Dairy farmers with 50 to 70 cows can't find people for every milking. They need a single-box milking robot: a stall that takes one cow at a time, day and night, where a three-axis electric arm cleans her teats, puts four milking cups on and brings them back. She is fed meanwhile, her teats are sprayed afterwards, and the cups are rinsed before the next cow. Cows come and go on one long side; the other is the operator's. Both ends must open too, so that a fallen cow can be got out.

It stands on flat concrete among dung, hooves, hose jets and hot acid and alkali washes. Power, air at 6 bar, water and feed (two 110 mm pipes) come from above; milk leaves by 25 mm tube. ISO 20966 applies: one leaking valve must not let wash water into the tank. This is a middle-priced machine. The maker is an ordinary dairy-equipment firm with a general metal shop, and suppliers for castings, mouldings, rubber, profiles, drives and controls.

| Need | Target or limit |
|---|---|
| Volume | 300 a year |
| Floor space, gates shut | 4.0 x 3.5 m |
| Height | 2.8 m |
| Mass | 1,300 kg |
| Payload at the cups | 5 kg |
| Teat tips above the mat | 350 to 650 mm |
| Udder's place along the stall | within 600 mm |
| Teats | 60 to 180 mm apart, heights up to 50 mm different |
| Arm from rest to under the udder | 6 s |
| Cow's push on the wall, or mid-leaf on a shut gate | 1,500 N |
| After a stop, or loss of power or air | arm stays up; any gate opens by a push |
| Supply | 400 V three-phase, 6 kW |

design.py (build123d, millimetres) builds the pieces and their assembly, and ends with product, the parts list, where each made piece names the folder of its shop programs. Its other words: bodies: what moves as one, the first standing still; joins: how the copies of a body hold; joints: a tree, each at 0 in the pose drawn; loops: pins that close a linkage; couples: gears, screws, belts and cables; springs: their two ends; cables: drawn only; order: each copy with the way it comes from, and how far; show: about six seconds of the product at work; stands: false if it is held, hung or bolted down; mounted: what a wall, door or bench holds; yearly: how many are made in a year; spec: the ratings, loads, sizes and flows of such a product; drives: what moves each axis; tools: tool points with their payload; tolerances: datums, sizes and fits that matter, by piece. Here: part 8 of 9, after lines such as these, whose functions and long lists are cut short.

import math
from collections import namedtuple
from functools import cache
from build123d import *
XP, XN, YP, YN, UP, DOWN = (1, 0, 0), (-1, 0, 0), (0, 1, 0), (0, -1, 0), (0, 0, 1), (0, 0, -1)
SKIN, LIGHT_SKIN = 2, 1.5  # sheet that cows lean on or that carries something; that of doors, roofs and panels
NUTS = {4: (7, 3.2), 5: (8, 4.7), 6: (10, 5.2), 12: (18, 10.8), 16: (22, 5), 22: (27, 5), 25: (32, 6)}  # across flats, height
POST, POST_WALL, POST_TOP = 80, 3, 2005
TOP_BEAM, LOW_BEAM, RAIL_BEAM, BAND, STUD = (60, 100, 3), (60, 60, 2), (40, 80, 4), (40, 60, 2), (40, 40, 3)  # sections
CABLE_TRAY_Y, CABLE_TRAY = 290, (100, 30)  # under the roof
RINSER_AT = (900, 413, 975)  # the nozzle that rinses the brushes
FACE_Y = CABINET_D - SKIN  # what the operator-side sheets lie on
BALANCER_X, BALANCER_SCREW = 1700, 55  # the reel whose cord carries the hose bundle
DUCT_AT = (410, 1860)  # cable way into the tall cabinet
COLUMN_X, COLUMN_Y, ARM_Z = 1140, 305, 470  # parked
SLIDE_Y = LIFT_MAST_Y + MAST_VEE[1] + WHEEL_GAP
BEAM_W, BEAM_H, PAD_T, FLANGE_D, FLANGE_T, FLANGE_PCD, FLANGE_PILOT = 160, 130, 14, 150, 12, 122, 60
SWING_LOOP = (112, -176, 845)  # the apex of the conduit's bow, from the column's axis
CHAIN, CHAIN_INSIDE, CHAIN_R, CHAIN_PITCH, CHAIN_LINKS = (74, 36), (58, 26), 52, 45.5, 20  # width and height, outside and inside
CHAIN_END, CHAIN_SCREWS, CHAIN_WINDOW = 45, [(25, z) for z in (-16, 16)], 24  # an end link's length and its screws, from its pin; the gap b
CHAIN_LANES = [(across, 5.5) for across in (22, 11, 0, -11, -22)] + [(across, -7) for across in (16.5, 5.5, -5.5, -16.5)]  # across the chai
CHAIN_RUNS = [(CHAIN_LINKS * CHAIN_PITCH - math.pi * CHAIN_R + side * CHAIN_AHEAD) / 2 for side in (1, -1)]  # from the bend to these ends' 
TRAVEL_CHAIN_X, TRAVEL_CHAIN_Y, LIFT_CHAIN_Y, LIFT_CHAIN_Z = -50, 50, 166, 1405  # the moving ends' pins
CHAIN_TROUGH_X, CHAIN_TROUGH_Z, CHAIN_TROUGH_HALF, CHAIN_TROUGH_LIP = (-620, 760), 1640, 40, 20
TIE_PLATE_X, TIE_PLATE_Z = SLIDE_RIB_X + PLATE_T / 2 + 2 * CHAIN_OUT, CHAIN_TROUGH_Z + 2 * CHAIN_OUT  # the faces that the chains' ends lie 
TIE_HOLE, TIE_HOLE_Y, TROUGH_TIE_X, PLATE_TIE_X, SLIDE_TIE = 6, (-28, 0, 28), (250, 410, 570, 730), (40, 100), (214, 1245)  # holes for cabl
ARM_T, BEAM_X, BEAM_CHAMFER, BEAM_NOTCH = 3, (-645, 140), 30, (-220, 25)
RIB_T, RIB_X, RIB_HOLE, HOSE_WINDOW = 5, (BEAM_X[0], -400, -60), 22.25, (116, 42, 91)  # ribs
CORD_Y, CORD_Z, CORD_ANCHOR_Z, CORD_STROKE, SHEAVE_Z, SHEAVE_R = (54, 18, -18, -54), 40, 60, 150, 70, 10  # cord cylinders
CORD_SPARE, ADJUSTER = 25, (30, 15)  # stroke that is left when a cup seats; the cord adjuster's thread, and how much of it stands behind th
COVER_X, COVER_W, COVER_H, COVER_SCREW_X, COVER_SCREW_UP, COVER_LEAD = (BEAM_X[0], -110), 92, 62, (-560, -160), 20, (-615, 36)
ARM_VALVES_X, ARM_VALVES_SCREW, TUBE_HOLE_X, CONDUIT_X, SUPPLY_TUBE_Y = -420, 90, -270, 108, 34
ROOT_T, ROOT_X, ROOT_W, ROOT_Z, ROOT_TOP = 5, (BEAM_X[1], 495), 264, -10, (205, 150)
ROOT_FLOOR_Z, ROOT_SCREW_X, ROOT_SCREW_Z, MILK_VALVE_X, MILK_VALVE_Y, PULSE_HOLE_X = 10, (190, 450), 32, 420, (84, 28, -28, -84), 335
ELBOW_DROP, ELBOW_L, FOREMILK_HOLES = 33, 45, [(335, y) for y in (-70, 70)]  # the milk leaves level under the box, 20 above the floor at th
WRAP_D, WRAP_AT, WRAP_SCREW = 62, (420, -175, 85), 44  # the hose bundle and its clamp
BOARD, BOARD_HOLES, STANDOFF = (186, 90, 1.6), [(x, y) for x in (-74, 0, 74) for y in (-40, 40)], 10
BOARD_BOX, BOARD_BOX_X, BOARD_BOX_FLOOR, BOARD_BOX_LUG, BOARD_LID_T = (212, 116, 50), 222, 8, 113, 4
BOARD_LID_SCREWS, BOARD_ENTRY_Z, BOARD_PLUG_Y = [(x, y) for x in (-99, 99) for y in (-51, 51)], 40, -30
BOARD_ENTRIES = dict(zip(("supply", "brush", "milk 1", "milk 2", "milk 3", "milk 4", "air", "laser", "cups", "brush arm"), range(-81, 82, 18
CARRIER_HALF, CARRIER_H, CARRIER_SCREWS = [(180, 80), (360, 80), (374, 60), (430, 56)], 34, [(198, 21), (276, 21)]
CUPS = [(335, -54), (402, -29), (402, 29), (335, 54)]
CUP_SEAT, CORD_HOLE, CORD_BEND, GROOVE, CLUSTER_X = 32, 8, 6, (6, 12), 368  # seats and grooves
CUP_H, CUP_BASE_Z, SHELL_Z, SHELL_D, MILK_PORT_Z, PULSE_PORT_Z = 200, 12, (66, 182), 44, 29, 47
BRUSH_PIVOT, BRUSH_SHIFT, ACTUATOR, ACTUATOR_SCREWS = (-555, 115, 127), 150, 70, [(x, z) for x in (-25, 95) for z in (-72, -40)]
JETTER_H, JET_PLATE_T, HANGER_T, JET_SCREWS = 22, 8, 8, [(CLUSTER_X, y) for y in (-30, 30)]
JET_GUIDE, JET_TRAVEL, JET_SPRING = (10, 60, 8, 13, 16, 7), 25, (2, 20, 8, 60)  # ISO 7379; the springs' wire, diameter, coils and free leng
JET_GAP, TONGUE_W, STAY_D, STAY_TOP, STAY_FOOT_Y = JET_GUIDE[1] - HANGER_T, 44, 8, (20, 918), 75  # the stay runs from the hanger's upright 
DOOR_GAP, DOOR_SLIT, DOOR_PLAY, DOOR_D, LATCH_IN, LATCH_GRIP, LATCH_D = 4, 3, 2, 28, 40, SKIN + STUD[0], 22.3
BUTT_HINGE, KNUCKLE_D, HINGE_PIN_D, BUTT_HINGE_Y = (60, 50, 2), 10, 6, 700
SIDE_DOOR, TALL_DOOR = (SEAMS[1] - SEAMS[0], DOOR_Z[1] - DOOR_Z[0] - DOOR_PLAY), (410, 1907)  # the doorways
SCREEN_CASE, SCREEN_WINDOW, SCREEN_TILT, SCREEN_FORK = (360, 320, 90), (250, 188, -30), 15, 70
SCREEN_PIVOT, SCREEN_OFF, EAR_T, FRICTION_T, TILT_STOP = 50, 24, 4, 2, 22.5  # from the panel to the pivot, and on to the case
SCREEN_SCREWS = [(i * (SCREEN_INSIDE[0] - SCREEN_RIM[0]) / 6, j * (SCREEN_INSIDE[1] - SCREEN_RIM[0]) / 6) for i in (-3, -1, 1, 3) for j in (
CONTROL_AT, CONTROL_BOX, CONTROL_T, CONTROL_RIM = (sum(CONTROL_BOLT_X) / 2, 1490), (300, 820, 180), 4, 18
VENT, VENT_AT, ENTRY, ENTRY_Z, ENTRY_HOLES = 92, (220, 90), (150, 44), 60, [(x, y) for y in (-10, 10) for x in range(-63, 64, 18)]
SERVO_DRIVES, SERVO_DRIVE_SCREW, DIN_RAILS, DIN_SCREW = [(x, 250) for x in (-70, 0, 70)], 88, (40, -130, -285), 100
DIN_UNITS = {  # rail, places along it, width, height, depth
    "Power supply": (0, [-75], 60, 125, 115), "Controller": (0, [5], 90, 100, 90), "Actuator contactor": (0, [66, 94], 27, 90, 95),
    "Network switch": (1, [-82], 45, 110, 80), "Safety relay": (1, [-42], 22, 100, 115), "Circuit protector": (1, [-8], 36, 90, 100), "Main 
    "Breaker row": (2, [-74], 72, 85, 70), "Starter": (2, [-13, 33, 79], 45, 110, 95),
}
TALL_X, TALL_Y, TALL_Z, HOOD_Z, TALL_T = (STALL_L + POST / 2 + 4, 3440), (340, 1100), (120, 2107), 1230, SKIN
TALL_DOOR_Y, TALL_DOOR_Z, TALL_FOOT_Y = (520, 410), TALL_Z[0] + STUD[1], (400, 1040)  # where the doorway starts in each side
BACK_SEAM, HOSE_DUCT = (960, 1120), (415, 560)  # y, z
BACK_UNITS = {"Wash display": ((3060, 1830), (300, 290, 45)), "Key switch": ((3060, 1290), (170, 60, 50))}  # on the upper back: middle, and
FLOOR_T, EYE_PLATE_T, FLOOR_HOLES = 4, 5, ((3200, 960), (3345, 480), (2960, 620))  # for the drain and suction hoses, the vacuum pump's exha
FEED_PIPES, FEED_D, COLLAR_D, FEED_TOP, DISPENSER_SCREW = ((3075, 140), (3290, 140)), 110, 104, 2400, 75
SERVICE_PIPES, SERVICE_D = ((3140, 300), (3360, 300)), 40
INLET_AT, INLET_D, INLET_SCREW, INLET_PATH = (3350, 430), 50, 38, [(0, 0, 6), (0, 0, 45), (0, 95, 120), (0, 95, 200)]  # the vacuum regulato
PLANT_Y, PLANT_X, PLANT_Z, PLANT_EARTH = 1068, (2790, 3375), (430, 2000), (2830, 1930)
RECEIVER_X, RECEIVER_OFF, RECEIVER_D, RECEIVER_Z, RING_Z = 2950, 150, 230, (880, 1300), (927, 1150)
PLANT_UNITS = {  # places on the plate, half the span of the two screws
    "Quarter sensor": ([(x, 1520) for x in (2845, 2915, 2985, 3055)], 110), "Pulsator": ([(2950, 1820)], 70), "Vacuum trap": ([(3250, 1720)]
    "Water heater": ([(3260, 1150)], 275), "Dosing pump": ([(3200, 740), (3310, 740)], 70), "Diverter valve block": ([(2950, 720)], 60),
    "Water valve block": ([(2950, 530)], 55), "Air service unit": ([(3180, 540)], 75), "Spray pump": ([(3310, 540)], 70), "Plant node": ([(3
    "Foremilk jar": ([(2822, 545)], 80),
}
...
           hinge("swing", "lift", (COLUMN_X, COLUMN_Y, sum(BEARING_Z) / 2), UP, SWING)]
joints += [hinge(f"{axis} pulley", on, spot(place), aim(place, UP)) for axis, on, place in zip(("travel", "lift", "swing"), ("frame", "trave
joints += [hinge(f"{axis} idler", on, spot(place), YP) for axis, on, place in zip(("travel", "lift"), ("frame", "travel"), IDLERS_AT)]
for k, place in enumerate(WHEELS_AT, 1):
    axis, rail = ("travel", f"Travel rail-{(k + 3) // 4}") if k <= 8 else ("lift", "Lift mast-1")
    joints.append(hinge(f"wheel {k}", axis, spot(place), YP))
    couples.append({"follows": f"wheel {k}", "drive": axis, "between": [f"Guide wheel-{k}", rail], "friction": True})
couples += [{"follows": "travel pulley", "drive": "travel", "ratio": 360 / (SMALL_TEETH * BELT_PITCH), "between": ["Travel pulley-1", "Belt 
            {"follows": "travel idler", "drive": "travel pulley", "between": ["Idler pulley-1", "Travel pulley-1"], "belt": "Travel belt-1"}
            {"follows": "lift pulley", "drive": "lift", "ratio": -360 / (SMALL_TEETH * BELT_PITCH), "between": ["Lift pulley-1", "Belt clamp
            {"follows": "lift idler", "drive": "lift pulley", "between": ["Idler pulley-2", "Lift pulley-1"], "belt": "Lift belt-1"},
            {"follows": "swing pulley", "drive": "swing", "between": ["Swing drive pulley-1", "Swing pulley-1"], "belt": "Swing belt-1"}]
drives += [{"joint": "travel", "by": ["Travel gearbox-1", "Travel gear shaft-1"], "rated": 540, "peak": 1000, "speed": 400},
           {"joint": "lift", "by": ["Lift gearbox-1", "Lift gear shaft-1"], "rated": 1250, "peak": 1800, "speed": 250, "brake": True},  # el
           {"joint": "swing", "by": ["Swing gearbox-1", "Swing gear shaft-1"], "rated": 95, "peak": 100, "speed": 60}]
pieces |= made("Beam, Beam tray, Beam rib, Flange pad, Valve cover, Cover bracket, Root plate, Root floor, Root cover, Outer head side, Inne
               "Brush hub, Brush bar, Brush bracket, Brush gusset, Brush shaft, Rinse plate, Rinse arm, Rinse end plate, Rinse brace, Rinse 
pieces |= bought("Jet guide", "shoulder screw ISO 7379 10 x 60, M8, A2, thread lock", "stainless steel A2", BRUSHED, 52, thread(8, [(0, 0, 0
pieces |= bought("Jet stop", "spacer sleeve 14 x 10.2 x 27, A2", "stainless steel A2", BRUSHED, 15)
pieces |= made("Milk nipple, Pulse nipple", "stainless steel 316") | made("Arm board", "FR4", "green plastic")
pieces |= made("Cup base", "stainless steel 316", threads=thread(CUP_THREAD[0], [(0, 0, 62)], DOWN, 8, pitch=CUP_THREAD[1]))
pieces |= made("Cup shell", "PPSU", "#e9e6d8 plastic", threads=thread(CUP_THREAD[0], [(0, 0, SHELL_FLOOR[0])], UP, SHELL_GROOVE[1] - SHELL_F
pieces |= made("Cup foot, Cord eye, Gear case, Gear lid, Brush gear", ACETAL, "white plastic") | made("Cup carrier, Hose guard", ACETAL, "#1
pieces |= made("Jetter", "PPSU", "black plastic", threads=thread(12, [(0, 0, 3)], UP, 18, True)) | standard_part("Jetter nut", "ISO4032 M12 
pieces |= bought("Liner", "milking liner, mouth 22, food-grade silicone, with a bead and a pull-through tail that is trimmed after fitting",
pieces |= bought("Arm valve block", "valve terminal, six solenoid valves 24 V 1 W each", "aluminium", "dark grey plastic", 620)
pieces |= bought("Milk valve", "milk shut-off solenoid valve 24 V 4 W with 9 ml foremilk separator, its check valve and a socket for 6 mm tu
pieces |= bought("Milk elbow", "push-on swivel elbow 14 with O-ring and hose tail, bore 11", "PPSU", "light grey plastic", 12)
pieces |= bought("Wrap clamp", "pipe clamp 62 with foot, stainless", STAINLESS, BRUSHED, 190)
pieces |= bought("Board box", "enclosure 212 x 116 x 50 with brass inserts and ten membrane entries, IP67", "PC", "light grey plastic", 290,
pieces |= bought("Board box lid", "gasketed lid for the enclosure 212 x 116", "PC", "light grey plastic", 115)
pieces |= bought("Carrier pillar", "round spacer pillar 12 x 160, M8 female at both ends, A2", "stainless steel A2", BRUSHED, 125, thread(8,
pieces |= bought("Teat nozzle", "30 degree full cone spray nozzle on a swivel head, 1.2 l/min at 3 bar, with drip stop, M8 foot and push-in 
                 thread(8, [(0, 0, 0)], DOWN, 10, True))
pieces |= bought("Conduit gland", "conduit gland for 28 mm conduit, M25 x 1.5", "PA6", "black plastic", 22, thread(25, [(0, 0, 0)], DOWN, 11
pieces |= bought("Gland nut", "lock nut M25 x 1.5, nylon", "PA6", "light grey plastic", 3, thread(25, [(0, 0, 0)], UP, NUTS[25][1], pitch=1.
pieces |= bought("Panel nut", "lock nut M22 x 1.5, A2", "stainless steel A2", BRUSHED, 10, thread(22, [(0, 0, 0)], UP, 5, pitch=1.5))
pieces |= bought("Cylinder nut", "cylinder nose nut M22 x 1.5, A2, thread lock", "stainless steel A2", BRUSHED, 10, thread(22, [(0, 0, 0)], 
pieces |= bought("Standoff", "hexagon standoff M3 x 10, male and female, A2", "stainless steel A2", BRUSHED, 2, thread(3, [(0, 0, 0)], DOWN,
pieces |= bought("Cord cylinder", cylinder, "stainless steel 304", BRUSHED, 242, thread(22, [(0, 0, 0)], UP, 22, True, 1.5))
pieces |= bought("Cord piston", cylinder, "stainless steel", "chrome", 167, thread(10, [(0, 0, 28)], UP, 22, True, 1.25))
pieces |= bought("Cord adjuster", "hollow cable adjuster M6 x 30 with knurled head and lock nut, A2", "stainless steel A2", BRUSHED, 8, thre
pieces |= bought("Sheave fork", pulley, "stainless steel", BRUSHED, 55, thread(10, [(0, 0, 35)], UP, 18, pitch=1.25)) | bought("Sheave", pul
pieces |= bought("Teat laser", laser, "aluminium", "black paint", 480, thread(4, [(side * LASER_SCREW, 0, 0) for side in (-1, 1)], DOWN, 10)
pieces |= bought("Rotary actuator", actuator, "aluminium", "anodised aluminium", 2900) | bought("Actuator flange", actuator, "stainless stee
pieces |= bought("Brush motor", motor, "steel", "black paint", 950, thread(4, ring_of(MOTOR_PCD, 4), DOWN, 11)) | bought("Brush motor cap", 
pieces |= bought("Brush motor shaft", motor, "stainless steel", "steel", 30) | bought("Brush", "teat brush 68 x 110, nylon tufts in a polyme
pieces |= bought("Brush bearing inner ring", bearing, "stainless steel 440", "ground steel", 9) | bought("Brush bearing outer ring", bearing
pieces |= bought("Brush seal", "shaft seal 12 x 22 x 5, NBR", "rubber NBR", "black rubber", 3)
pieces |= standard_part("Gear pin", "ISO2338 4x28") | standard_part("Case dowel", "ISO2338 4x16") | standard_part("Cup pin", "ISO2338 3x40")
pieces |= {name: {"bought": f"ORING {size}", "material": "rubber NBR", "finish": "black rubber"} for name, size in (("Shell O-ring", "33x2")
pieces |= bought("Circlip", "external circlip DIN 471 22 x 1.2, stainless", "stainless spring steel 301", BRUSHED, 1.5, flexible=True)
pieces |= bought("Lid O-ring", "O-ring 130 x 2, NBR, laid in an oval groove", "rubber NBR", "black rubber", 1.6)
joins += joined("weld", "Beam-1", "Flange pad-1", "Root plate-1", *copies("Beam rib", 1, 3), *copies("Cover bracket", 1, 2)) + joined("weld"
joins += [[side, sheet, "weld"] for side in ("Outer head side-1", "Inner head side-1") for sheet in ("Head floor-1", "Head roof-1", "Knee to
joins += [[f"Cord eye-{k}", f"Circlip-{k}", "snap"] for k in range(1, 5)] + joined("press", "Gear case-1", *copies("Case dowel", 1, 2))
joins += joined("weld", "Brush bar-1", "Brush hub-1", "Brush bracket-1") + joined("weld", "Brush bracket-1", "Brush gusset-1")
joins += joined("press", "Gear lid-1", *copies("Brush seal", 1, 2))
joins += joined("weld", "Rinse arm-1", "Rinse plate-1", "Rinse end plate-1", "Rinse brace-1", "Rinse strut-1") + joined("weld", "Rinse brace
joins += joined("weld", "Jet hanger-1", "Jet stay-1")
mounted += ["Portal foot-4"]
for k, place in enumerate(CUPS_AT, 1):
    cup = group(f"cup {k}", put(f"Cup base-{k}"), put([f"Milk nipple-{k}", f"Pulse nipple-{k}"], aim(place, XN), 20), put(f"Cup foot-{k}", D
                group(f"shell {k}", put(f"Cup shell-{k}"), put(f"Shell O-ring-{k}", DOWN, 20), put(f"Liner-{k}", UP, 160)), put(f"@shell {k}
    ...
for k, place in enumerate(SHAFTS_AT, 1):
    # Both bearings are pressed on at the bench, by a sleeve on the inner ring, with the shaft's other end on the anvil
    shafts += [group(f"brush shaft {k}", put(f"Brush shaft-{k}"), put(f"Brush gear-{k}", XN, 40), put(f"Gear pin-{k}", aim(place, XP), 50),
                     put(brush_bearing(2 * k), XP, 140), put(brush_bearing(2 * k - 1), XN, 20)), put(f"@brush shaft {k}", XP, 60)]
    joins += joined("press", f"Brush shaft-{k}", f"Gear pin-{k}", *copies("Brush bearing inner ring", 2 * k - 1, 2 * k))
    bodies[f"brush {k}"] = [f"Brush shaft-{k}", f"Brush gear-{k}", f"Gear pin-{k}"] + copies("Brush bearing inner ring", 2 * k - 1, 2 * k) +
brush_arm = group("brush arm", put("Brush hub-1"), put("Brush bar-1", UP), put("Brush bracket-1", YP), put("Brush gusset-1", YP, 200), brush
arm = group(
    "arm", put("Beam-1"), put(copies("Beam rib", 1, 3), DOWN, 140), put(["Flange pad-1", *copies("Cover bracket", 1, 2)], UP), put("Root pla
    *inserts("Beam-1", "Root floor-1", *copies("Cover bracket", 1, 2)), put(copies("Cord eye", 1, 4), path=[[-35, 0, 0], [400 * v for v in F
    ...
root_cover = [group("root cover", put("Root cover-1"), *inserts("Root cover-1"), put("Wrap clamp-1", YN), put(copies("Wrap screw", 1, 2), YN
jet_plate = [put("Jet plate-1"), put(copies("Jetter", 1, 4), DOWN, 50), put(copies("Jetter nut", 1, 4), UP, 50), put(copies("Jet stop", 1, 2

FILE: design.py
order += [
    arm, put("@arm", path=[[0, 0, -20], [0, 600, 0]]), put(copies("Flange bolt", 1, 4), path=[[0, 0, 100], [0, 600, 0]]),
    put(copies("Flange bolt", 5, 6), path=[[0, 0, 100], [0, -1500, 0]]), *root_cover,
    group("rinse bracket", put("Rinse arm-1"), put("Rinse plate-1", YN), put("Rinse brace-1", DOWN), put("Rinse strut-1", YP), put("Rinse end plate-1", YP), put("Portal foot-4", DOWN)),
    put("@rinse bracket", path=[[0, 30, 0], [-200, 0, 0]]), put(copies("Rinse bolt", 1, 2), YP, 30),
    group("jets", *jet_plate, put(copies("Jet spring", 1, 2), UP), group("jet hanger", put("Jet hanger-1"), put("Jet stay-1", (0, 1, 1), 60)), put("@jet hanger", UP), put(copies("Jet guide", 1, 2), UP, 80)),
    put("@jets", YP, 300), put(copies("Hanger bolt", 1, 2), YP, 30),
]
for name, unit in (("brush arm", members(brush_arm) + ["Actuator flange-1", *copies("Hub screw", 1, 4)]), ("swing", members(arm, *root_cover) + copies("Flange bolt", 1, 6))):
    bodies[name] = bodies.get(name, []) + [copy for copy in unit if not any(copy in others for others in bodies.values())]
joints += [hinge("brush arm", "swing", spot(BRUSH_AT), UP, (0, BRUSH_SHIFT), after={"lift": -300}), *[hinge(f"brush {k}", "brush arm", spot(place), XP) for k, place in enumerate(SHAFTS_AT, 1)]]
couples.append({"follows": "brush 2", "drive": "brush 1", "ratio": -1, "between": ["Brush gear-2", "Brush gear-1"]})
# The jet plate floats on its guides: the lift presses the cups 10 mm into it, and the springs seat all four jetters with 110 N
bodies["jet plate"] = members(*jet_plate) + copies("Jet guide", 1, 2)
joints.append(slide("jet plate", "frame", spot(JETS_AT, (CLUSTER_X, 0, JET_PLATE_T + JET_GAP)), UP, (0, JET_TRAVEL)))
springs = [{"copy": f"Jet spring-{k}", "from": ["jet plate", spot(JETS_AT, (x, y, JET_PLATE_T))], "to": ["frame", spot(JETS_AT, (x, y, JET_PLATE_T + JET_GAP))]} for k, (x, y) in enumerate(JET_SCREWS, 1)]
drives += [{"joint": "brush arm", "by": ["Rotary actuator-1", "Actuator flange-1"], "rated": 10, "peak": 10, "speed": 90},
           {"joint": "brush 1", "by": ["Brush motor-1", "Brush motor shaft-1"], "rated": 1.6, "peak": 4, "speed": 1380}]

# Cabinets: welded from sheet; the tall one holds the milk, vacuum, wash and feed plant
pieces |= made("Side door, Tall door, Door stop, Screen bracket, Screen ear, Screen back, Screen case, Control plate, Control wall, Control rim, Control lid, Inner tall side, Outer tall side, "
               "Tall front, Lower back, Upper back, Tall roof, Tall floor, Door rail, Door post, Feed collar, Feed spout, Plant plate, Receiver seat, Receiver saddle, Eye plate, Screen side, Screen rim, Switch flag")
pieces |= made("Service pipe", finish="black paint")
pieces |= made("Receiver pad, Screen gasket, Panel gasket", "rubber EPDM", "black rubber")
pieces |= made("Chain trough")
latch, stop_button = "quarter-turn cam latch M22 with a wing knob and a spring detent, grip 42, stainless", "emergency stop switch, one-piece body M22, red head 40 on a yellow ring, 2 NC, with panel seal, IP66"
pieces |= bought("Latch housing", latch, "stainless steel", BRUSHED, 80, thread(22, [(0, 0, 0)], UP, 20, True, 1.5)) | bought("Latch insert", latch, "stainless steel", BRUSHED, 58)
pieces |= bought("Latch cam", latch, "stainless steel", BRUSHED, 37) | bought("Latch nut", latch, "stainless steel", BRUSHED, 10, thread(22, [(0, 0, 0)], UP, 5, pitch=1.5))
pieces |= bought("Emergency stop body", stop_button, "PA6", "yellow plastic", 42, thread(22, [(0, 0, 0)], DOWN, 47, True, 1.5)) | bought("Emergency stop button", stop_button, "PA6", "red plastic", 14)
pieces |= standard_part("Screen stud", "STUD M4x12") | standard_part("Screen nut", "ISO4032 M4 thread lock") | standard_part("Rim nut", "ISO4032 M5")
pieces |= {"Door pad": {"bought": "FOOT 10x3", "material": "rubber", "finish": "black rubber"}}
butt_hinge = "weld-on butt hinge 60 x 50 x 2, pin 6, stainless"
pieces |= bought("Hinge leaf", butt_hinge, STAINLESS, BRUSHED, 46) | bought("Hinge flap", butt_hinge, STAINLESS, BRUSHED, 32)
pieces |= bought("Tilt nut", "self-locking nut M6, A2", "stainless steel A2", BRUSHED, 2.4, thread(6, [(0, 0, 0)], UP, NUTS[6][1]))
pieces |= bought("Levelling foot", "levelling foot M12 x 120, base 80, stainless, 500 kg", "stainless steel", BRUSHED, 320, thread(12, [(0, 0, 30)], UP, TALL_Z[0] - 5, True))
for name, d, cable, grams in (("Mains gland", 25, "9 to 16", 18), ("Network gland", 16, "4.5 to 10", 8)):
    pieces |= bought(name, f"cable gland M{d} x 1.5 with strain relief, for {cable} mm", "PA6", "light grey plastic", grams, thread(d, [(0, 0, 0)], DOWN, 11, True, 1.5))
pieces |= bought("Network gland nut", "lock nut M16 x 1.5, nylon", "PA6", "light grey plastic", 1.5, thread(16, [(0, 0, 0)], UP, NUTS[16][1], pitch=1.5))
pieces |= bought("Cable entry grommet", "membrane cable entry grommet for a 150 x 44 cut-out, 16 leads of 4 to 14 mm, IP65", "TPE", "grey rubber", 55, flexible=True)
pieces |= bought("Eye bolt", "lifting eye bolt M12, stainless, 340 kg", "stainless steel A2", BRUSHED, 180, thread(12, [(0, 0, 0)], DOWN, 20, True))
pieces |= bought("Feed dispenser", "auger feed dispenser with 24 V 30 W gear motor", "HDPE", "light grey plastic", 3200, thread(6, [(0, side * DISPENSER_SCREW, 0) for side in (-1, 1)], DOWN, 15))
main_switch, handle = "DIN rail main switch, four poles, 400 V 40 A, with 30 mA residual current trip of type B and a 6 mm extension shaft", "door-coupling handle M22, padlockable, IP65"
pieces |= bought("Handle plate", handle, "PA6", "yellow plastic", 18, thread(22, [(0, 0, 0)], DOWN, 12, True, 1.5))

for name, sold_as, material, finish, grams in (
        ("Door bush", "polymer door bush 8 x 12 x 12 with a thrust collar 18 x 3", "filled pa6 with solid lubricant", "dark grey plastic", 1.5),
        ("Door pin", "spring pin ISO 8752 8 x 75, A2", "stainless steel A2", BRUSHED, 17),
        ("Touch panel", "12 inch open-frame touch display 15 W, front IP66, Ethernet, fed by PoE+", "glass", "#1c2a3c plastic", 1900),
        ("Servo drive", "servo drive 230 V 750 W, 12 A peak, safe torque off, brake output, EtherCAT", "aluminium", "dark grey plastic", 1300),
        ("Earth lug", "earth ring terminal M6, 4 mm2, tinned", "copper", "tin", 2),
        ("Earth lock washer", "toothed lock washer DIN 6798 A 6.4, A2", "stainless steel A2", BRUSHED, 0.4),
        ("Friction washer", "friction washer 24 x 6.2 x 2, fibre", "phenolic laminate", "#5a3020 plastic", 1.2),
        ("DIN rail", "top-hat rail EN 60715 35 x 7.5, 220 long", "galvanised steel", "zinc steel", 78),
        ("Lid gasket", "self-adhesive closed-cell EPDM foam strip 18 x 7", "foam", "black rubber", 40),
        ("Filter fan", "snap-in filter fan 24 V 5 W, 25 m3/h, IP54, for a 92 x 92 cut-out", "ABS V0", "light grey plastic", 200),
        ("Outlet filter", "snap-in outlet filter, IP54, for a 92 x 92 cut-out", "ABS V0", "light grey plastic", 70),
        ("Roof fan", "roof exhaust fan 24 V 30 W, 400 m3/h at 30 Pa, with cowl, finger guards and thermostat, IP54, for a 220 cut-out", "aluminium", "aluminium", 2300),
        ("Wash display", "wash status display 24 V 3 W, CANopen, under a clear hinged cover, IP65", "PC", "#6a78d8 plastic", 900),
        ("Key switch", "key switch 24 V for washing by hand, in a yellow surface box, IP65", "PC", "yellow plastic", 220),
        ("Power supply", "DIN rail power supply 24 V 480 W, 20 A", "aluminium", "aluminium", 1200),
        ("Controller", "DIN rail industrial computer 24 V 15 W with EtherCAT, CAN, RS-485 and 32 digital channels", "PC", "light grey plastic", 900),
        ("Network switch", "DIN rail Ethernet switch, 8 ports, 24 V 40 W, with PoE+ on four ports", "PC", "dark grey plastic", 450),
        ("Actuator contactor", "DIN rail contactor 24 V DC 20 A, three poles, with 24 V coil and mirror contact", "PC", "dark grey plastic", 260),
        ("Main switch", main_switch, "PC", "light grey plastic", 480),
        ("Switch shaft", main_switch, "steel", "zinc steel", 45),
        ("Switch handle", handle, "PA6", "red plastic", 22),
        ("Breaker row", "DIN rail circuit breaker (fuse), four poles, 400 V C16", "PC", "light grey plastic", 480),
        ("Safety relay", "DIN rail safety relay 24 V, two channels each for stop button and door switches, manual reset", "PC", "yellow plastic", 200),
        ("Circuit protector", "DIN rail electronic fuse 24 V, eight channels of 1 to 10 A", "PC", "light grey plastic", 160),
        ("Starter", "DIN rail starter 400 V: contactor with 24 V coil and overload relay, set from 1 to 5 A", "PC", "dark grey plastic", 480),
        ("Cabinet shim", "spacer washer 24 x 8.4 x 4, A2", "stainless steel A2", BRUSHED, 12),
        ("Feed pipe", "PVC pipe 110 with socket", "PVC", "#8d93a6 plastic", 480),
        ("Feed branch", "soft PVC branch 45 degrees, socket 60 with hose clip, two hose tails 56", "PVC", "#8d93a6 plastic", 190),
        ("Air inlet", "air inlet filter with swan neck 50 and flange", "PVC", "black plastic", 520),
        ("Milk receiver", "glass milk receiver 15 l with level probe, four inlets and spray ball", "glass", "clear", 4400),
        ("Strap half", "half of a two-screw pipe clamp for 225 to 235, band 25 x 3, stainless", STAINLESS, BRUSHED, 255),
        ("Strap lining", "pipe clamp lining 25 x 5, EPDM, cut to 365", "rubber EPDM", "black rubber", 55),
        ("Foremilk jar", "foremilk trap 0.3 l with four inlets for 6 mm tube, 24 V 3 W vacuum valve and drain flap", "PPSU", "light grey plastic", 320),
        ("Quarter sensor", "milk flow and conductivity sensor 24 V 2 W, bore 11", "PPSU", "#1e6fd0 plastic", 380),
        ("Pulsator", "four-channel solenoid pulsator 24 V 12 W", "PA6", "black plastic", 1100),
        ("Vacuum trap", "sanitary trap 4 l with vacuum regulator, 30 to 45 kPa", "stainless steel 304", BRUSHED, 3200),
        ("Water heater", "water heater 400 V 3000 W, 24 l, with thermostat, thermal fuse and safety valve", "stainless steel 304", BRUSHED, 13000),
        ("Dosing pump", "diaphragm dosing pump 24 V 10 W, 4 bar", "PP", "#1e6fd0 plastic", 650),
        ("Spray pump", "diaphragm pump 24 V 30 W, 2 l/min, with 4 bar pressure switch", "PP", "#1e6fd0 plastic", 900),
        ("Diverter valve block", "block of five air-worked milk valves, 25 mm, with 24 V 3 W pilots: drain, bucket, and block, bleed and block to the tank", "stainless steel 316", BRUSHED, 5600),
        ("Water valve block", "block of five solenoid valves G1/2 with EPDM diaphragms, 24 V 8 W each, with backflow preventer and dosing ports", "stainless steel 316", BRUSHED, 2100),
        ("Air service unit", "filter regulator G1/4 with gauge, lockable hand valve and two-channel safety dump valve 24 V 3 W, 0.5 to 8 bar", "aluminium", "dark grey plastic", 1100),
        ("Plant node", "fieldbus input and output block 24 V 9 A, sixteen M12 sockets, IP67", "PA6", "black plastic", 480),
        ("Milk pump", "centrifugal milk pump 400 V 550 W with non-return valve", "stainless steel 316", BRUSHED, 12000),
        ("Vacuum pump", "dry claw vacuum pump 400 V 1100 W on rubber mounts", "cast iron", "#27508c paint", 42000)):
    pieces |= bought(name, sold_as, material, finish, grams)
sides, backs = ["Inner tall side-1", "Outer tall side-1"], ["Lower back-1", "Upper back-1"]
din_units = {f"{name}-{k}": rail for name, (rail, places, *_) in DIN_UNITS.items() for k in range(1, len(places) + 1)}
joins += joined("weld", "Tall front-1", *sides, "Feed spout-1") + [[back, other, "weld"] for back in backs for other in (sides[1], "Door post-2", "Plant plate-1")]
joins += joined("weld", "Tall roof-1", *sides, "Tall front-1", backs[1], *copies("Feed collar", 1, 2), *copies("Service pipe", 1, 2))
joins += [[f"Eye plate-{k}", other, "weld"] for k in (1, 2) for other in ("Tall roof-1", f"Door rail-{2 * k}", f"Stud nut-{17 + k}")]
joins += joined("weld", "Tall floor-1", "Door rail-1", "Door rail-3", "Tall front-1", backs[0]) + joined("weld", "Plant plate-1", "Receiver seat-1", "Receiver saddle-1") + [["Milk receiver-1", "Receiver pad-1", "rests"]]
joins += joined("weld", "Strap half-1", "Receiver saddle-1", *copies("Weld boss", 2, 3)) + [["Receiver seat-1", "Receiver pad-1", "glue"]] + [[f"Strap half-{k}", f"Strap lining-{k}", "glue"] for k in (1, 2)]
joins += [[side, f"{name}-{j}", "weld"] for k, side in enumerate(sides, 1) for name in ("Door rail", "Door post", "Hinge leaf") for j in (2 * k - 1, 2 * k)]
joins += joined("weld", "Door rail-1", *copies("Stud nut", 14, 15)) + joined("weld", "Door rail-3", *copies("Stud nut", 16, 17))
joins += [[f"Feed collar-{k}", f"Feed pipe-{k}", "press"] for k in (1, 2)] + [["Feed spout-1", "Feed branch-1", "clamp"]] + joined("weld", "Screen back-1", *copies("Screen ear", 1, 2)) + joined("press", "Screen case-1", *copies("Screen stud", 1, 4))
joins += joined("weld", "Screen case-1", "Screen rim-1", *copies("Screen side", 1, 2)) + joined("weld", "Screen rim-1", *copies("Screen side", 1, 2))
joins += [[wall, sheet, "weld"] for wall in copies("Control wall", 1, 2) for sheet in ("Control plate-1", "Control rim-1")] + joined("weld", "Control wall-1", "Control wall-2")
joins += joined("weld", "Control rim-1", *copies("Rim nut", 1, 6)) + [["Control lid-1", "Lid gasket-1", "glue"], ["Filter fan-1", "Control wall-1", "snap"], ["Outlet filter-1", "Control wall-2", "snap"]]
joins += [[unit, f"DIN rail-{rail + 1}", "snap"] for unit, rail in din_units.items()]
joins += [[f"Door pin-{k}", rail, "press"] for k, rail in enumerate(("Band-1", "Lintel-1", "Lintel-1", "Band-1"), 1)]
for k, post in enumerate(("Stud-2", "Stud-3", "Door post-1", "Door post-3"), 1):
    joins += [[f"Door stop-{k}", post, "weld"], [f"Door stop-{k}", f"Door pad-{k}", "glue"]]
mounted += copies("Levelling foot", 1, 4)

SCREEN_OUT, SCREEN_UP = aim(SCREEN_BACK_AT, UP), aim(SCREEN_BACK_AT, YP)
SCREEN_IN = [-v for v in SCREEN_OUT]
screen = group(
    "screen", put("Screen case-1"), put(copies("Screen side", 1, 2), SCREEN_IN), put("Screen rim-1", SCREEN_IN), put(copies("Screen stud", 1, 4), SCREEN_OUT, 20),
    put(copies("Network gland", 2, 3), [-v for v in SCREEN_UP], 20), put("Panel gasket-1", SCREEN_IN), put("Touch panel-1", SCREEN_IN), put(copies("Screen nut", 1, 4), SCREEN_IN),
    put(copies("Network gland nut", 2, 3), path=[aim(SCREEN_BACK_AT, (0, 35, 0)), aim(SCREEN_BACK_AT, (0, 0, -100))]),
    put(["Emergency stop body-1", "Emergency stop button-1"], SCREEN_OUT, 60), put("Panel nut-5", SCREEN_IN), put("Screen gasket-1", SCREEN_IN, 20),
    group("screen back", put("Screen back-1"), put(copies("Screen ear", 1, 2), SCREEN_IN)), put("@screen back", SCREEN_IN, 20), put(copies("Cover screw", 14, 13 + len(SCREEN_SCREWS)), SCREEN_IN, 20))
plant = [f"{name}-{k}" for name, (places, _) in PLANT_UNITS.items() for k in range(1, len(places) + 1)]


def earth(k):
    return [put(f"{name}-{k}", aim(EARTHS_AT[k - 1], UP), 20) for name in ("Earth lug", "Earth lock washer", "Earth screw")]


order += [
    *hanging, put(copies("Short spacer", 5, 8), path=[[0, 300, 0], [0, 0, 1100]]),
    group("control box", put("Control plate-1"), put("Control wall-1", YP), put("Control wall-2", YP, 200), put("Control rim-1", YP), put(copies("Rim nut", 1, 6), YP, 20), *inserts("Control plate-1"),
          put("Filter fan-1", XP, 50), put("Outlet filter-1", XN, 50), put("Cable entry grommet-1", DOWN, 20), put("Cable entry grommet-2", UP, 20), *earth(1),
          put([*copies("Servo drive", 1, 3), *copies("DIN rail", 1, 3)], YP, 200), put([*copies("Drive screw", 1, 6), *copies("DIN rail screw", 1, 6)], YP, 200), put([*din_units, "Switch shaft-1"], YP, 200)),
    put("@control box", path=[[0, 30, 0], [0, 0, 1100]]), put(copies("Control bolt", 1, 4), path=[[0, 240, 0], [0, 0, 1100]]), *earth(2),
    group("control lid", put("Control lid-1"), put("Lid gasket-1", YN, 20), put(["Handle plate-1", "Switch handle-1"], YP, 30), put("Panel nut-6", YN, 30)),
    put("@control lid", path=[[0, 100, 0], [-110, 0, 0], [0, 300, 0]]), put(copies("Control lid screw", 1, 6), YP, 20),
    put("Screen bracket-1", YP), put(copies("Screen bolt", 1, 4), YP, 200), put("Friction washer-1", XP), put("Friction washer-2", XN), screen, put("@screen", SCREEN_OUT),
    put("Tilt screw-1", XP, 30), put("Tilt screw-2", XN, 30), put("Tilt nut-1", path=[[-20, 0, 0], [0, 0, -250]]), put("Tilt nut-2", path=[[20, 0, 0], [0, 0, -250]]),

    group("tall cabinet",
          group("inner side", put(sides[0]), put(copies("Door rail", 1, 2), XP), put(copies("Door post", 1, 2), XP)), put("@inner side"), put("Tall front-1", XP), put(backs, YP, 200), put("Feed spout-1", aim(SPOUT_PLACE, DOWN), 200),
          group("tall floor", put("Tall floor-1"), *inserts("Tall floor-1", later="Floor grommet")), put("@tall floor", XP, 700),
          group("plant plate", put("Plant plate-1"), put(["Receiver seat-1", "Receiver saddle-1"], YN), put("Strap half-1", YN), put(copies("Weld boss", 2, 3), YP, 20),
                put("Strap lining-1", YN), put("Receiver pad-1", UP, 20), *inserts("Plant plate-1")), put("@plant plate", XP, 700),
          group("outer side", put(sides[1]), put(copies("Door rail", 3, 4), XN), put(copies("Door post", 3, 4), XN)), put("@outer side", XP),
          group("tall roof", put("Tall roof-1"), put([*copies("Feed collar", 1, 2), *copies("Service pipe", 1, 2)], UP), put(copies("Eye plate", 1, 2), DOWN, 20), put(copies("Stud nut", 18, 19), DOWN, 20)), put("@tall roof", UP),
          put(copies("Floor grommet", 1, len(FLOOR_HOLES)), UP, 20), *inserts("Tall roof-1", sides[0], "Tall front-1", backs[1]), put(["Mains gland-1", "Network gland-1"], UP, 20), put(["Gland nut-2", "Network gland nut-1"], DOWN, 20),
          put(copies("Stud nut", 14, 17), DOWN, 20), put(copies("Levelling foot", 1, 4), DOWN, 50), put(copies("Eye bolt", 1, 2), UP, 30)),
    put("@tall cabinet", XP, 200), put(copies("Cabinet shim", 1, 2), YN, 100), put([*copies("Feed pipe", 1, 2), "Air inlet-1"], UP), put(copies("Inlet screw", 1, 2), UP, 20),
]


def through_door(copy, point, first=(0, 0, 0)):
    """Comes in by the outer door of the tall cabinet."""
    moves = [list(first), [0, TALL_DOOR_Y[1] + TALL_DOOR[0] / 2 - point[1] - first[1], 0], [900, 0, 0]]
    return put(copy, path=[move for move in moves if any(move)])


order += [through_door("Milk pump-1", spot(PUMPS_AT[0]), (0, 0, 30)), through_door("Vacuum pump-1", (0, VACUUM_PUMP_AT[1], 0), (0, 0, 30))]
order += [through_door(copy, (0, PLANT_Y - 100, 0)) for copy in plant] + [through_door(copies("Plant screw", 1, 2 * len(plant)), (0, PLANT_Y, 0))]
order += [through_door(step["put"], spot(EARTHS_AT[2])) for step in earth(3)]
order += [through_door(copies("Pump bolt", 2 * k + 1, 2 * k + 2), spot(place), (0, 0, 350)) for k, place in enumerate(PUMPS_AT)]
order += [through_door("Milk receiver-1", spot(RECEIVER_AT), (0, 0, 100)), group("strap", put("Strap half-2"), put("Strap lining-2", YP)), through_door("@strap", spot(RECEIVER_AT)),
          through_door(copies("Strap screw", 1, 2), spot(RECEIVER_AT))]
order += [through_door("Feed branch-1", spot(BRANCH_AT), aim(BRANCH_AT, (0, 0, 40)))]
order += [through_door(copies("Cabinet bolt", 1, 2), (0, POST / 2, 0), (80, 0, 0)), through_door(copies("Feed dispenser", 1, 2), (0, FEED_PIPES[0][1] + 70, 0), (0, 0, -100)), put(copies("Dispenser screw", 1, 4), UP, 20)]
order += [put("Roof fan-1", UP), put(copies("Roof screw", 5, 8), UP, 60)]
order += [put([f"{name}-1" for name in BACK_UNITS], YP), put(copies("Board box screw", 3, 6), YP, 80), put(copies("Cover screw", 26, 27), YN, 20)]
for k, ((name, (place, width)), reach) in enumerate(zip(DOORS.items(), (134, 118, 183, 182)), 1):
    j, out, up = (k - 1) % 2 + 1, aim(place, DOWN), aim(place, YP)
    ends = (2 * j - 1, 2 * j)
    if k <= len(SIDE_DOORS_AT):
        leaf, pivot, pins = f"Side door-{j}", spot(DOOR_ENDS[2 * j - 1]), [put(f"Door pin-{n}", aim(DOOR_ENDS[n - 1], DOWN), 80) for n in ends]
        fitted = [put(f"Door bush-{n}", aim(DOOR_ENDS[n - 1], DOWN), 20) for n in ends] + [put(f"Switch flag-{j}", aim(place, UP), 20)]
        joins += joined("press", leaf, *copies("Door bush", *ends)) + joined("weld", leaf, f"Switch flag-{j}")
    else:
        leaf, pivot, pins = f"Tall door-{j}", spot(BUTT_HINGES_AT[2 * j - 1], (0, 0, KNUCKLE_D / 2)), []
        fitted = [put([f"Hinge leaf-{n}", f"Hinge flap-{n}"], out, 20) for n in ends]
        joins += joined("weld", leaf, *copies("Hinge flap", *ends))
    unit = group(name, put(leaf), *fitted, put([f"Latch housing-{k}", f"Latch insert-{k}"], out, 60), put(f"Latch nut-{k}", aim(place, UP), 60), put(f"Latch cam-{k}", aim(place, UP), 20))
    bodies[f"{name} latch"] = [f"Latch insert-{k}", f"Latch cam-{k}"]
    bodies[name] = [copy for copy in members(unit) if copy not in bodies[f"{name} latch"] + copies("Hinge leaf", 1, 4)]
    hooked_in = {"at": spot(place, (width / 2, 0, LATCH_GRIP)), "axis": up, "angle": -5}  # the cam goes behind its post first
    order += [put(f"Door stop-{k}", path=[aim(place, (-30, 0, 0)), aim(place, (0, 0, -300))]), put(f"Door pad-{k}", out, 20),
              unit, put(f"@{name}", turn=hooked_in, path=[aim(place, (-22, 0, -2)), aim(place, (0, 0, -300))]), *pins]
    joints += [hinge(name, "frame", pivot, up, (0, reach), after={f"{name} latch": 90}),
               hinge(f"{name} latch", name, spot(LATCHES_AT[k - 1]), out, (0, 90), holds_by=[f"Latch insert-{k}", f"Latch housing-{k}"])]
bodies["main switch"] = ["Switch shaft-1", "Switch handle-1"]
joints.append(hinge("main switch", "frame", spot(HANDLE_AT), YP, (0, 90), holds_by=["Switch shaft-1", "Main switch-1"]))
bodies["stop button"] = ["Emergency stop button-1"]
bodies["screen"] = [copy for copy in members(screen) if copy not in bodies["stop button"]]
joints.append(hinge("screen", "frame", spot(SCREEN_AT, (0, SCREEN_PIVOT, 0)), XP, (-TILT_STOP - SCREEN_TILT, TILT_STOP - SCREEN_TILT), holds_by=["Friction washer-1", "Screen ear-1"]))
joints.append(slide("stop button", "screen", spot(STOP_BUTTON_AT), SCREEN_IN, (0, 5), holds_by=["Emergency stop button-1", "Emergency stop body-1"]))

order += fittings

def lead(d, finish, *points):
    """A cable or hose through points (body, place, direction); without a direction it runs on from the point before to the point after."""
    places = [Vector(*p[1]) for p in points]
    ways = [((b - p).normalized() if b != p else Vector()) + ((p - a).normalized() if a != p else Vector()) for a, p, b in zip(places[:1] + places, places, places[1:] + places[-1:])]
    return {"d": d, "finish": finish, "through": [[p[0], list(p[1]), list(p[2]) if len(p) > 2 else [round(v, 3) for v in way.normalized()]] for p, way in zip(points, ways)]}


def on(body, place=Location()):
    return lambda x, y, z, way=None: (body, spot(place, (x, y, z)), *([aim(place, way)] if way else []))


def back(points):
    return [(*p[:2], *[[-v for v in way] for way in p[2:]]) for p in points[::-1]]


fixed, on_slide, on_arm, on_head, on_plate = on("frame"), on("lift"), on("swing", ARM_AT), on("swing", HEAD_AT), on("frame", CONTROL_FACE)
on_carriage, junction, on_board = on("travel"), on("lift", JUNCTION), on("swing", BOARD_AT)
water, air, trap, heater, diverter, node, pulsator, jar = [on("frame", PLANT_AT[name][0]) for name in (
    "Water valve block", "Air service unit", "Vacuum trap", "Water heater", "Diverter valve block", "Plant node", "Pulsator", "Foremilk jar")]
SMALL_PUMPS_AT = PLANT_AT["Dosing pump"] + PLANT_AT["Spray pump"]
display, key_switch = [on("frame", place) for place in BACK_UNITS_AT.values()]
milk_pump, vacuum_pump = [on("frame", place) for place in PUMPS_AT]
BLACK, GREY, ORANGE, GREEN, EARTH, BLUE, TURQUOISE = "black rubber", "grey plastic", "#f06a1e plastic", "#3a9a48 plastic", "#9bc41e plastic", "#1440d8 plastic", "#25b4d8 plastic"


def along_beam(y, z, first=0):
    return [on_arm(x + RIB_T / 2, y, z, XP) for x in RIB_X[first:]]


def terminal(name, side, dx=0, k=0):
    """Leaves the upper (1) or lower (-1) terminals of a unit on a DIN rail."""
    return on("frame", DIN_AT[name][k])(dx, side * DIN_UNITS[name][3] / 2, 45, (0, side, 0))


def out_of_box(hole, end):
    """Through a hole of the upper (1) or lower (-1) cable entry."""
    x, z = ENTRY_HOLES[hole]
    return [on_plate(x, end * (CONTROL_BOX[1] / 2 + off), ENTRY_Z + z, (0, end, 0)) for off in (-12, 16)]


def from_din(name, hole, end=1, k=0, dx=0):
    """From a unit's terminals, along the side of the box, and out by one of the cable entries."""
    rail, places, _, height, _ = DIN_UNITS[name]
    side, turn, z = 1 if rail or places[k] > 0 else -1, DIN_RAILS[rail] + end * (height / 2 + 24), 14 + 7 * hole
    return [terminal(name, end, dx, k), on_plate(places[k] + dx + 24 * side, turn, 45 + hole, (side, 0, 0)), on_plate(126 * side, turn + 45 * end, z, (0, end, 0)),
            on_plate(126 * side, 340 * end, z, (0, end, 0)), *out_of_box(hole, end)]


def power_and_bus(d, hole, dx):
    """The starts of a lead from the second actuator contactor, and of the controller's bus pair that runs with it."""
    return [(d, BLACK, from_din("Actuator contactor", hole, k=1, dx=dx / 3 - 2)), (4, GREY, from_din("Controller", hole, dx=dx))]


def from_board(name):
    """From a plug on the arm board, out through the box's membrane."""
    x, z = BOARD_ENTRIES[name], BOARD_ENTRY_Z - BOARD_BOX_FLOOR - STANDOFF
    return [on_board(x, BOARD_PLUG_Y, 12, UP), on_board(x, -BOARD_BOX[1] / 2 + 8, z, YN), on_board(x, -BOARD_BOX[1] / 2 - 8, z, YN)]


def into_beam(name, y, z):
    """From the arm board, back over its box and through the root plate's window."""
    return [*from_board(name), on_arm(312, BOARD_ENTRIES[name], 80, UP), on_arm(270, (BOARD_ENTRIES[name] + y) / 2, 114, XN), on_arm(ROOT_X[0] + 10, y, z, XN)]


def in_tray(x, lane, way):
    return fixed(x, CABLE_TRAY_Y - 40 + 10 * lane, CABLE_TRAY_Z + SKIN + 8, way)


def over_the_edge(x, side, lane):
    return fixed(x, CABLE_TRAY_Y + side * (CABLE_TRAY[0] / 2 + 12), CABLE_TRAY_Z + CABLE_TRAY[1] + 16 + lane)


def onto_tray(hole, lane, way):
    x = CONTROL_AT[0] - ENTRY_HOLES[hole][0]
    return [over_the_edge(x + 30 * way[0], -1, lane), in_tray(CONTROL_AT[0] + 200 * way[0], lane, way)]


def through_duct(dy, dz):
    return [fixed(TALL_X[0] + dx, DUCT_AT[0] + dy, DUCT_AT[1] + dz, XP) for dx in (-30, 30)]


def to_duct(lane, dy, dz):
    """From the tray into the tall cabinet."""
    return [in_tray(2450, lane, XP), over_the_edge(2540, 1, lane), fixed(2610 + dz, DUCT_AT[0] + dy, 1950, DOWN), *through_duct(dy, dz)]


def through_chain(place, ends, lane):
    """Gripped only by the two end links' combs. The chain's bend rolls on by half of the axis's move, so one run gives what the other takes."""
    (across, out), first, last = CHAIN_LANES[lane], *[on(body, place) for body in ends]
    r = CHAIN_R + out
    return [first(CHAIN_RUNS[0] + CHAIN_END, -r, -across, XN), first(0, -r, -across, XN), first(-r, 0, -across, YP), first(0, r, -across, XP), last(CHAIN_RUNS[1] + CHAIN_END, r, -across, XP)]


def to_carriage(lane):
    """From the tray down into the trough, beyond the carriage's way, and through the travel's chain to the ties under the tie plate."""
    across, out = CHAIN_LANES[lane]
    x, y = COLUMN_X + CHAIN_TROUGH_X[1], TRAVEL_CHAIN_Y + across
    return [over_the_edge(x + across, -1, lane), fixed(x + 20 + out + across, y + 70, 1950), fixed(x + 70 + out, y, 1740, DOWN),
            *[fixed(COLUMN_X + TROUGH_TIE_X[k], y, CHAIN_TROUGH_Z + 11 - out, XN) for k in (-1, 0)],
            *through_chain(CHAINS_AT[0], ("frame", "travel"), lane), on_carriage(COLUMN_X + PLATE_TIE_X[-1], y, TIE_PLATE_Z - CHAIN[1] / 2 + out, XP)]


def to_slide(lane):
    """On from the tie plate through the lift's chain."""
    across, out = CHAIN_LANES[lane]
    bend = on_carriage(COLUMN_X + 220 - across / 2, (TRAVEL_CHAIN_Y + LIFT_CHAIN_Y) / 2 + across, TIE_PLATE_Z - 30 + out, (0.65, 0.7, -0.3))
    return [*to_carriage(lane), bend, *through_chain(CHAINS_AT[1], ("travel", "lift"), lane)]


def down_the_slide(lane):
    """From the lift's chain over the slide's shoulder, and down its edge to the tie."""
    (across, out), top = CHAIN_LANES[lane], LIFT_CHAIN_Z + CHAIN_END
    x, y = COLUMN_X + SLIDE_TIE[0] + 26 + out, SLIDE_Y + 34 - across
    return [*to_slide(lane), on_slide(COLUMN_X + 205, SLIDE_Y - 4, top + 58 - across + out, (0.65, 0.75, 0)), on_slide(x, y, top, DOWN), on_slide(x, y, SLIDE_TIE[1], DOWN)]


def to_junction(lane, y):
    """Up into one of the junction box's plugs."""
    out = CHAIN_LANES[lane][1]
    return [*down_the_slide(lane), junction(98 + out, y, -73, DOWN), junction(58, y, -112 - out, XN), junction(20, y, -73, UP)]


def swing_loop(off=0):
    """The bow that the conduit, and the tubes that are tied beside it, make toward the wall. Swinging takes its apex under the junction box and on round the column."""
    x, y, z = SWING_LOOP
    return [on_arm(x + abs(off), y + off, z - ARM_Z, DOWN), on_arm(CONDUIT_X + abs(off), y / 2 + off / 4, (z - ARM_Z + BEAM_H + 34) / 2 + off, (0, 0.98, -0.2))]

def into_cover(dx, dy):
    """From inside the beam to the air valves."""
    return [on_arm(TUBE_HOLE_X + dx, dy, BEAM_H - 6, UP), on_arm(TUBE_HOLE_X + dx, dy, BEAM_H + 4, UP)]


def out_of_cover(dx, dz):
    return [on_arm(COVER_LEAD[0] + 35, dx, BEAM_H + 36 + dz, XN), on_arm(COVER_LEAD[0] + dx, COVER_W / 2, BEAM_H + COVER_LEAD[1] + dz, YP)]


def to_head(y, z):
    return [*back(along_beam(y, z)), on_head(55, -0.7 * y, 105), on_head(85, -0.5 * y, 150)]


def servo_plug(k, body, size, length, down):
    return on(body, SERVOS_AT[k])(0, size / 2 + 22, length - down, YN)


def down_the_pipe(k, dx):
    x, y = SERVICE_PIPES[k]
    return [fixed(x + dx, y, FEED_TOP, DOWN), fixed(x + dx, y, TALL_Z[1] - 70, DOWN), fixed(x + 2 * dx, y + 90, 1720)]


def through_floor(k, dx, dy):
    x, y = FLOOR_HOLES[k]
    return [fixed(x + dx, y + dy, z, DOWN) for z in (TALL_FLOOR_Z + 40, 40)]


cables = []
# Milk: cup, shut-off valve, loop under the root box, wrapped bundle, quarter sensor, receiver, pump, diverter, tank line. Pulse tubes run beside it
WRAP_START = (*WRAP_AT[:2], WRAP_AT[2] - 40)
LOOP_Z = ROOT_FLOOR_Z + ARM_T - ELBOW_DROP  # the loops lie level behind the root box, so that they clear a flat floor at any height
HOSE_SLACK = [(242, 99, (-0.35, 0, 0.94)), (226, 143, (-0.35, 0, 0.94)), (175, 178, XN), (123, 138, (-0.26, 0, -0.97)), (109, 85, (-0.26, 0, -0.97)), (57, 45, XN)]
for k, (place, lane, valve_y, sensor, inlet, pulse_x) in enumerate(zip(CUPS_AT, (-33, -11, 11, 33), MILK_VALVE_Y, PLANT_AT["Quarter sensor"], (-75, -38, 38, 75), (-75, -25, 25, 75)), 1):
    cup, wide, dy, dz = on(f"cup {k}", place), lane * 1.4, (-1) ** k, 1 if k > 2 else -1
    valve, (drain_x, drain_y) = on("swing", MILK_VALVES_AT[k - 1]), FOREMILK_HOLES[k < 3]
    in_wrap = on_arm(WRAP_START[0] + 10 * dy, WRAP_START[1] + 10 * dz, WRAP_START[2], UP)
    # Foremilk and the separators' wash water are sucked through the bundle into the jar, and go from there to the drain
    cables += [lead(6, "clear", valve(-34, 0, 35, XN), on_arm(drain_x, drain_y - 6 * dy, ROOT_FLOOR_Z + 8, DOWN), on_arm(drain_x, drain_y - 6 * dy, ROOT_Z + 8, DOWN),
                    on_arm(322 + 7 * k, drain_y - 45, LOOP_Z - 2, YN), on_arm(340 + 7 * k, -150, LOOP_Z, (0.5, -1, 0)), on_arm(WRAP_START[0] + 18.6 * dy, WRAP_START[1] + 18.6 * dz, WRAP_START[2], UP)),
               lead(6, "clear", *[fixed(TALL_X[0] + dx, HOSE_DUCT[0] + 18.6 * dy, HOSE_DUCT[1] + 18.6 * dz, XP) for dx in (-20, 20)], fixed(2800 + 7 * k, 560, 640, YP), fixed(2810 + 7 * k, 940, 660, YP),
                    jar(14.8 * dy, 60, 45 + 14.8 * dz, YN))]
    for d, port, up, y in ((18, MILK_PORT_Z, 0, -lane), (11, PULSE_PORT_Z, 21, -lane * 0.72)):
        lane_y, lift = wide + 15.5 * bool(up), 4 * bool(up)  # an arch and a dip in the head hold the hose that the cup takes with it
        arch = [on_head(305, lane_y, 66 + up, XN)] * (abs(lane) < 20) + [on_head(x, lane_y, z + lift, way) for x, z, way in HOSE_SLACK]
        run = [cup(-26, 0, port, XN), *arch, *along_beam(y, 82 + up), on_arm(ROOT_X[0], y, 82 + up, XP)]
        if up:
            cables.append(lead(d, BLACK, *run, on_arm(285, y, 82 + up, XP), on_arm(PULSE_HOLE_X + 6.5 * dy, 6.5 * dz, ROOT_FLOOR_Z + 8, DOWN),
                               on_arm(360 + 12 * k, -60, LOOP_Z - 4, YN), on_arm(360 + 12 * k, -140, LOOP_Z - 2, YN), in_wrap))
        else:
            cables.append(lead(d, BLACK, *run, on_arm(285, y, 84, XP), valve(-34, 0, 75, XP)))
    cables.append(lead(18, TURQUOISE, valve(ELBOW_L - 20, 0, -ELBOW_DROP, XP), on_arm(540, valve_y, LOOP_Z, XP), on_arm(705 - 20 * k, (valve_y - 205) / 2, LOOP_Z + 4 * k, YN),
                       on_arm(530, -215 + 6 * k, LOOP_Z + 6 * k, XN), in_wrap))
    milk_in, pulse_in = [[fixed(TALL_X[0] + dx, HOSE_DUCT[0] + y, HOSE_DUCT[1] + z, XP) for dx in (-20, 20)] for y, z in ((10 * dy, 10 * dz), polar(21, 90 * k))]
    at = on("frame", sensor)
    cables += [lead(18, TURQUOISE, *milk_in, fixed(2830 + 25 * k, 560, 800, UP), fixed(2800 + 55 * k, 780, 1620), at(0, 190, 140, DOWN), at(0, 80, 55, YN)),
               lead(18, TURQUOISE, at(0, -80, 55, YN), fixed(RECEIVER_X + inlet, PLANT_Y - RECEIVER_OFF, RECEIVER_Z[1] + 10, DOWN)),
               lead(11, BLACK, *pulse_in, fixed(2830 + 15 * k, 500, 800, UP), fixed(2950 + pulse_x, 760, 1600), pulsator(pulse_x, -64, 55, YP))]
    cord, y, (cup_x, cup_y) = on(f"cord {k}", RODS_AT[k - 1]), CORD_Y[k - 1], CUPS[k - 1]
    cables.append(lead(3, "white plastic", *[on_arm(RIB_X[0] + RIB_T + ADJUSTER[1] + x, y, CORD_ANCHOR_Z, XP) for x in (-ADJUSTER[0] - 4, 8)],
                       cord(0, -SHEAVE_R, SHEAVE_Z, DOWN), cord(0, 0, SHEAVE_Z - SHEAVE_R, YP), cord(0, SHEAVE_R, SHEAVE_Z, UP), on_arm(RIB_X[0] + RIB_T / 2, y, CORD_Z, XN),
                       on_head(70, cup_y, 22), on_head(CARRIER_HALF[0][0], cup_y, GROOVE[1] - 2, XP), on_head(cup_x - 10, cup_y, GROOVE[1] - 2, XP), cup(0, 0, -15, UP), cup(0, 0, 12, UP)))
    cables += [lead(4, BLUE, on_arm(RIB_X[1] + RIB_T + port, y, CORD_Z + 15, UP), on_arm(x, y * 0.3, 76), *into_cover(dx, y * 0.2), on_arm(ARM_VALVES_X + 72, y * 0.4, BEAM_H + 14 + dx / 2, XN))
               for port, x, dx in ((8.5, -330, -7), (55.5 + CORD_STROKE, -245, 7))]
    cables.append(lead(14, BLUE, on("jet plate", JETS_AT)(cup_x, cup_y, 24, UP), fixed(110 + 24 * k, 400, 890 + 6 * k), fixed(130 + 18 * k, 220, 965), fixed(330, 35 + 5 * dy, 975 + 5 * dz, XP)))
BUNDLE_TOP = (BALANCER_X, FACE_Y - BAND[0] - 15, 850)  # the balancer pays out as the arm goes back or down; the bundle is 2400 long, and the arm's furthest corner needs 2200
cables += [
    lead(WRAP_D, "#1590e0 plastic", on_arm(*WRAP_START, UP), on_arm(*WRAP_AT[:2], 170, UP), on_arm(450, -50, 345), fixed(*BUNDLE_TOP, (1, 0.5, 0)), fixed(1870, 485, 640), fixed(1980, 490, 270), fixed(2220, 490, 85, XP),
         fixed(2480, 460, 190), fixed(2560, 425, 440), fixed(TALL_X[0] - 20, *HOSE_DUCT, XP)),
    lead(3, BRUSHED, on("frame", BALANCER_AT)(0, -30, 15, YN), fixed(*BUNDLE_TOP[:2], BUNDLE_TOP[2] + WRAP_D / 2, DOWN)),
    lead(30, TURQUOISE, fixed(RECEIVER_X, PLANT_Y - RECEIVER_OFF, RECEIVER_Z[0] - 10, DOWN), fixed(RECEIVER_X, 820, 700), milk_pump(0, -110, 200, DOWN)),
    lead(30, TURQUOISE, milk_pump(-75, -110, 87, XN), fixed(2810, 900, 380), fixed(2770, 1025, 620, UP), diverter(-140, 0, 40, XP)),
    lead(30, TURQUOISE, *down_the_pipe(1, 0), fixed(3340, 770, 1400, DOWN), fixed(3260, 775, 860), fixed(3135, 900, 790), diverter(140, 0, 40, XN)),
    lead(25, TURQUOISE, diverter(-48, -50, 40, YN), fixed(2960, 925, 620), fixed(3130, 940, 440), *through_floor(0, -15, 0)),  # to the drain
    lead(25, TURQUOISE, diverter(-96, -50, 40, YN), fixed(2870, 915, 620), fixed(2960, 700, 480), *through_floor(2, -14, 0)),  # to the bucket for milk that is kept apart
    lead(22, "clear", diverter(48, -50, 40, YN), fixed(3040, 900, 600), fixed(3030, 700, 440), *through_floor(2, 14, 0)),  # the bleed, open unless milk goes to the tank
    lead(14, "clear", jar(0, -60, 45, YN), fixed(2800, 900, 400), fixed(2840, 690, 330), *through_floor(2, 0, 21)),  # foremilk, to the drain
    lead(8, BLACK, trap(-70, 60, 70, XN), fixed(3090, 830, 1400, DOWN), fixed(3070, 840, 800), fixed(2850, 900, 665), jar(0, 62, 52, YN)),
    # Vacuum: pump, trap with its regulator, and from there the receiver and the pulsator
    lead(44, BLACK, fixed(RECEIVER_X, PLANT_Y - RECEIVER_OFF, RECEIVER_Z[1] + 15, UP), fixed(3020, 880, 1640), trap(-100, 80, 100, XP)),
    lead(44, BLACK, trap(0, -145, 100, YN), fixed(3220, 770, 1440), fixed(3180, 480, 800), vacuum_pump(0, -150, 275, DOWN)),
    lead(20, BLACK, trap(-70, 105, 70, XN), pulsator(110, 0, 45, XN)),
    lead(40, BLACK, fixed(*INLET_AT, TALL_TOP, DOWN), fixed(3300, 700, 1990, YP), trap(0, 160, 135, DOWN)),
    lead(38, BLACK, vacuum_pump(120, -150, 132, XP), *through_floor(1, 0, 0)),
    # Water: the supply feeds the valve block, which fills the heater, and sends hot or cold water to the jetters and cold to the brushes. Two pumps dose acid and alkali into it
    lead(16, BLUE, *down_the_pipe(0, -8), fixed(3090, 860, 900, DOWN), water(90, -15, 25, XN)),
    lead(16, BLUE, water(66, 30, 25, YP), fixed(3130, 930, 700), heater(-40, -260, 130, YP)),
    lead(16, "red rubber", heater(40, -260, 130, YN), fixed(3150, 900, 560), water(66, -30, 25, YP)),
    lead(18, BLUE, water(-22, -30, 25, YN), fixed(2870, 900, 440, YN), fixed(2830, 660, 1100, UP), *back(through_duct(0, -19)), fixed(2600, 330, 1500), fixed(2500, 54, 975, XN), fixed(330, 54, 975, XN)),
    lead(14, BLUE, water(-22, 30, 25, YP), fixed(2890, 940, 620), fixed(2880, 740, 900, UP), fixed(2900, 760, 1370), fixed(RECEIVER_X, PLANT_Y - RECEIVER_OFF + 55, RECEIVER_Z[1] + 25, DOWN)),
    lead(8, BLUE, water(-66, -30, 25, YN), fixed(2845, 920, 460, YN), fixed(2810, 690, 1100, UP), *back(through_duct(19, -11)), fixed(2620, 425, 1500, DOWN), fixed(2480, 425, 1050, XN),
         fixed(RINSER_AT[0] + 80, 425, 1050, XN), fixed(*RINSER_AT[:2], RINSER_AT[2] + 22, DOWN)),
    *[lead(6, "clear", on("frame", place)(-12, -36, 99, YN), on("frame", place)(-30, -100, 135), *through_floor(0, 12, 9 * k - 9)) for k, place in enumerate(SMALL_PUMPS_AT)],  # from the canisters
    *[lead(6, "clear", on("frame", place)(12, 36, 99, YP), fixed(3130, 940 - 10 * k, 720), water(90, 10 + 10 * k, 35, XN)) for k, place in enumerate(PLANT_AT["Dosing pump"])],
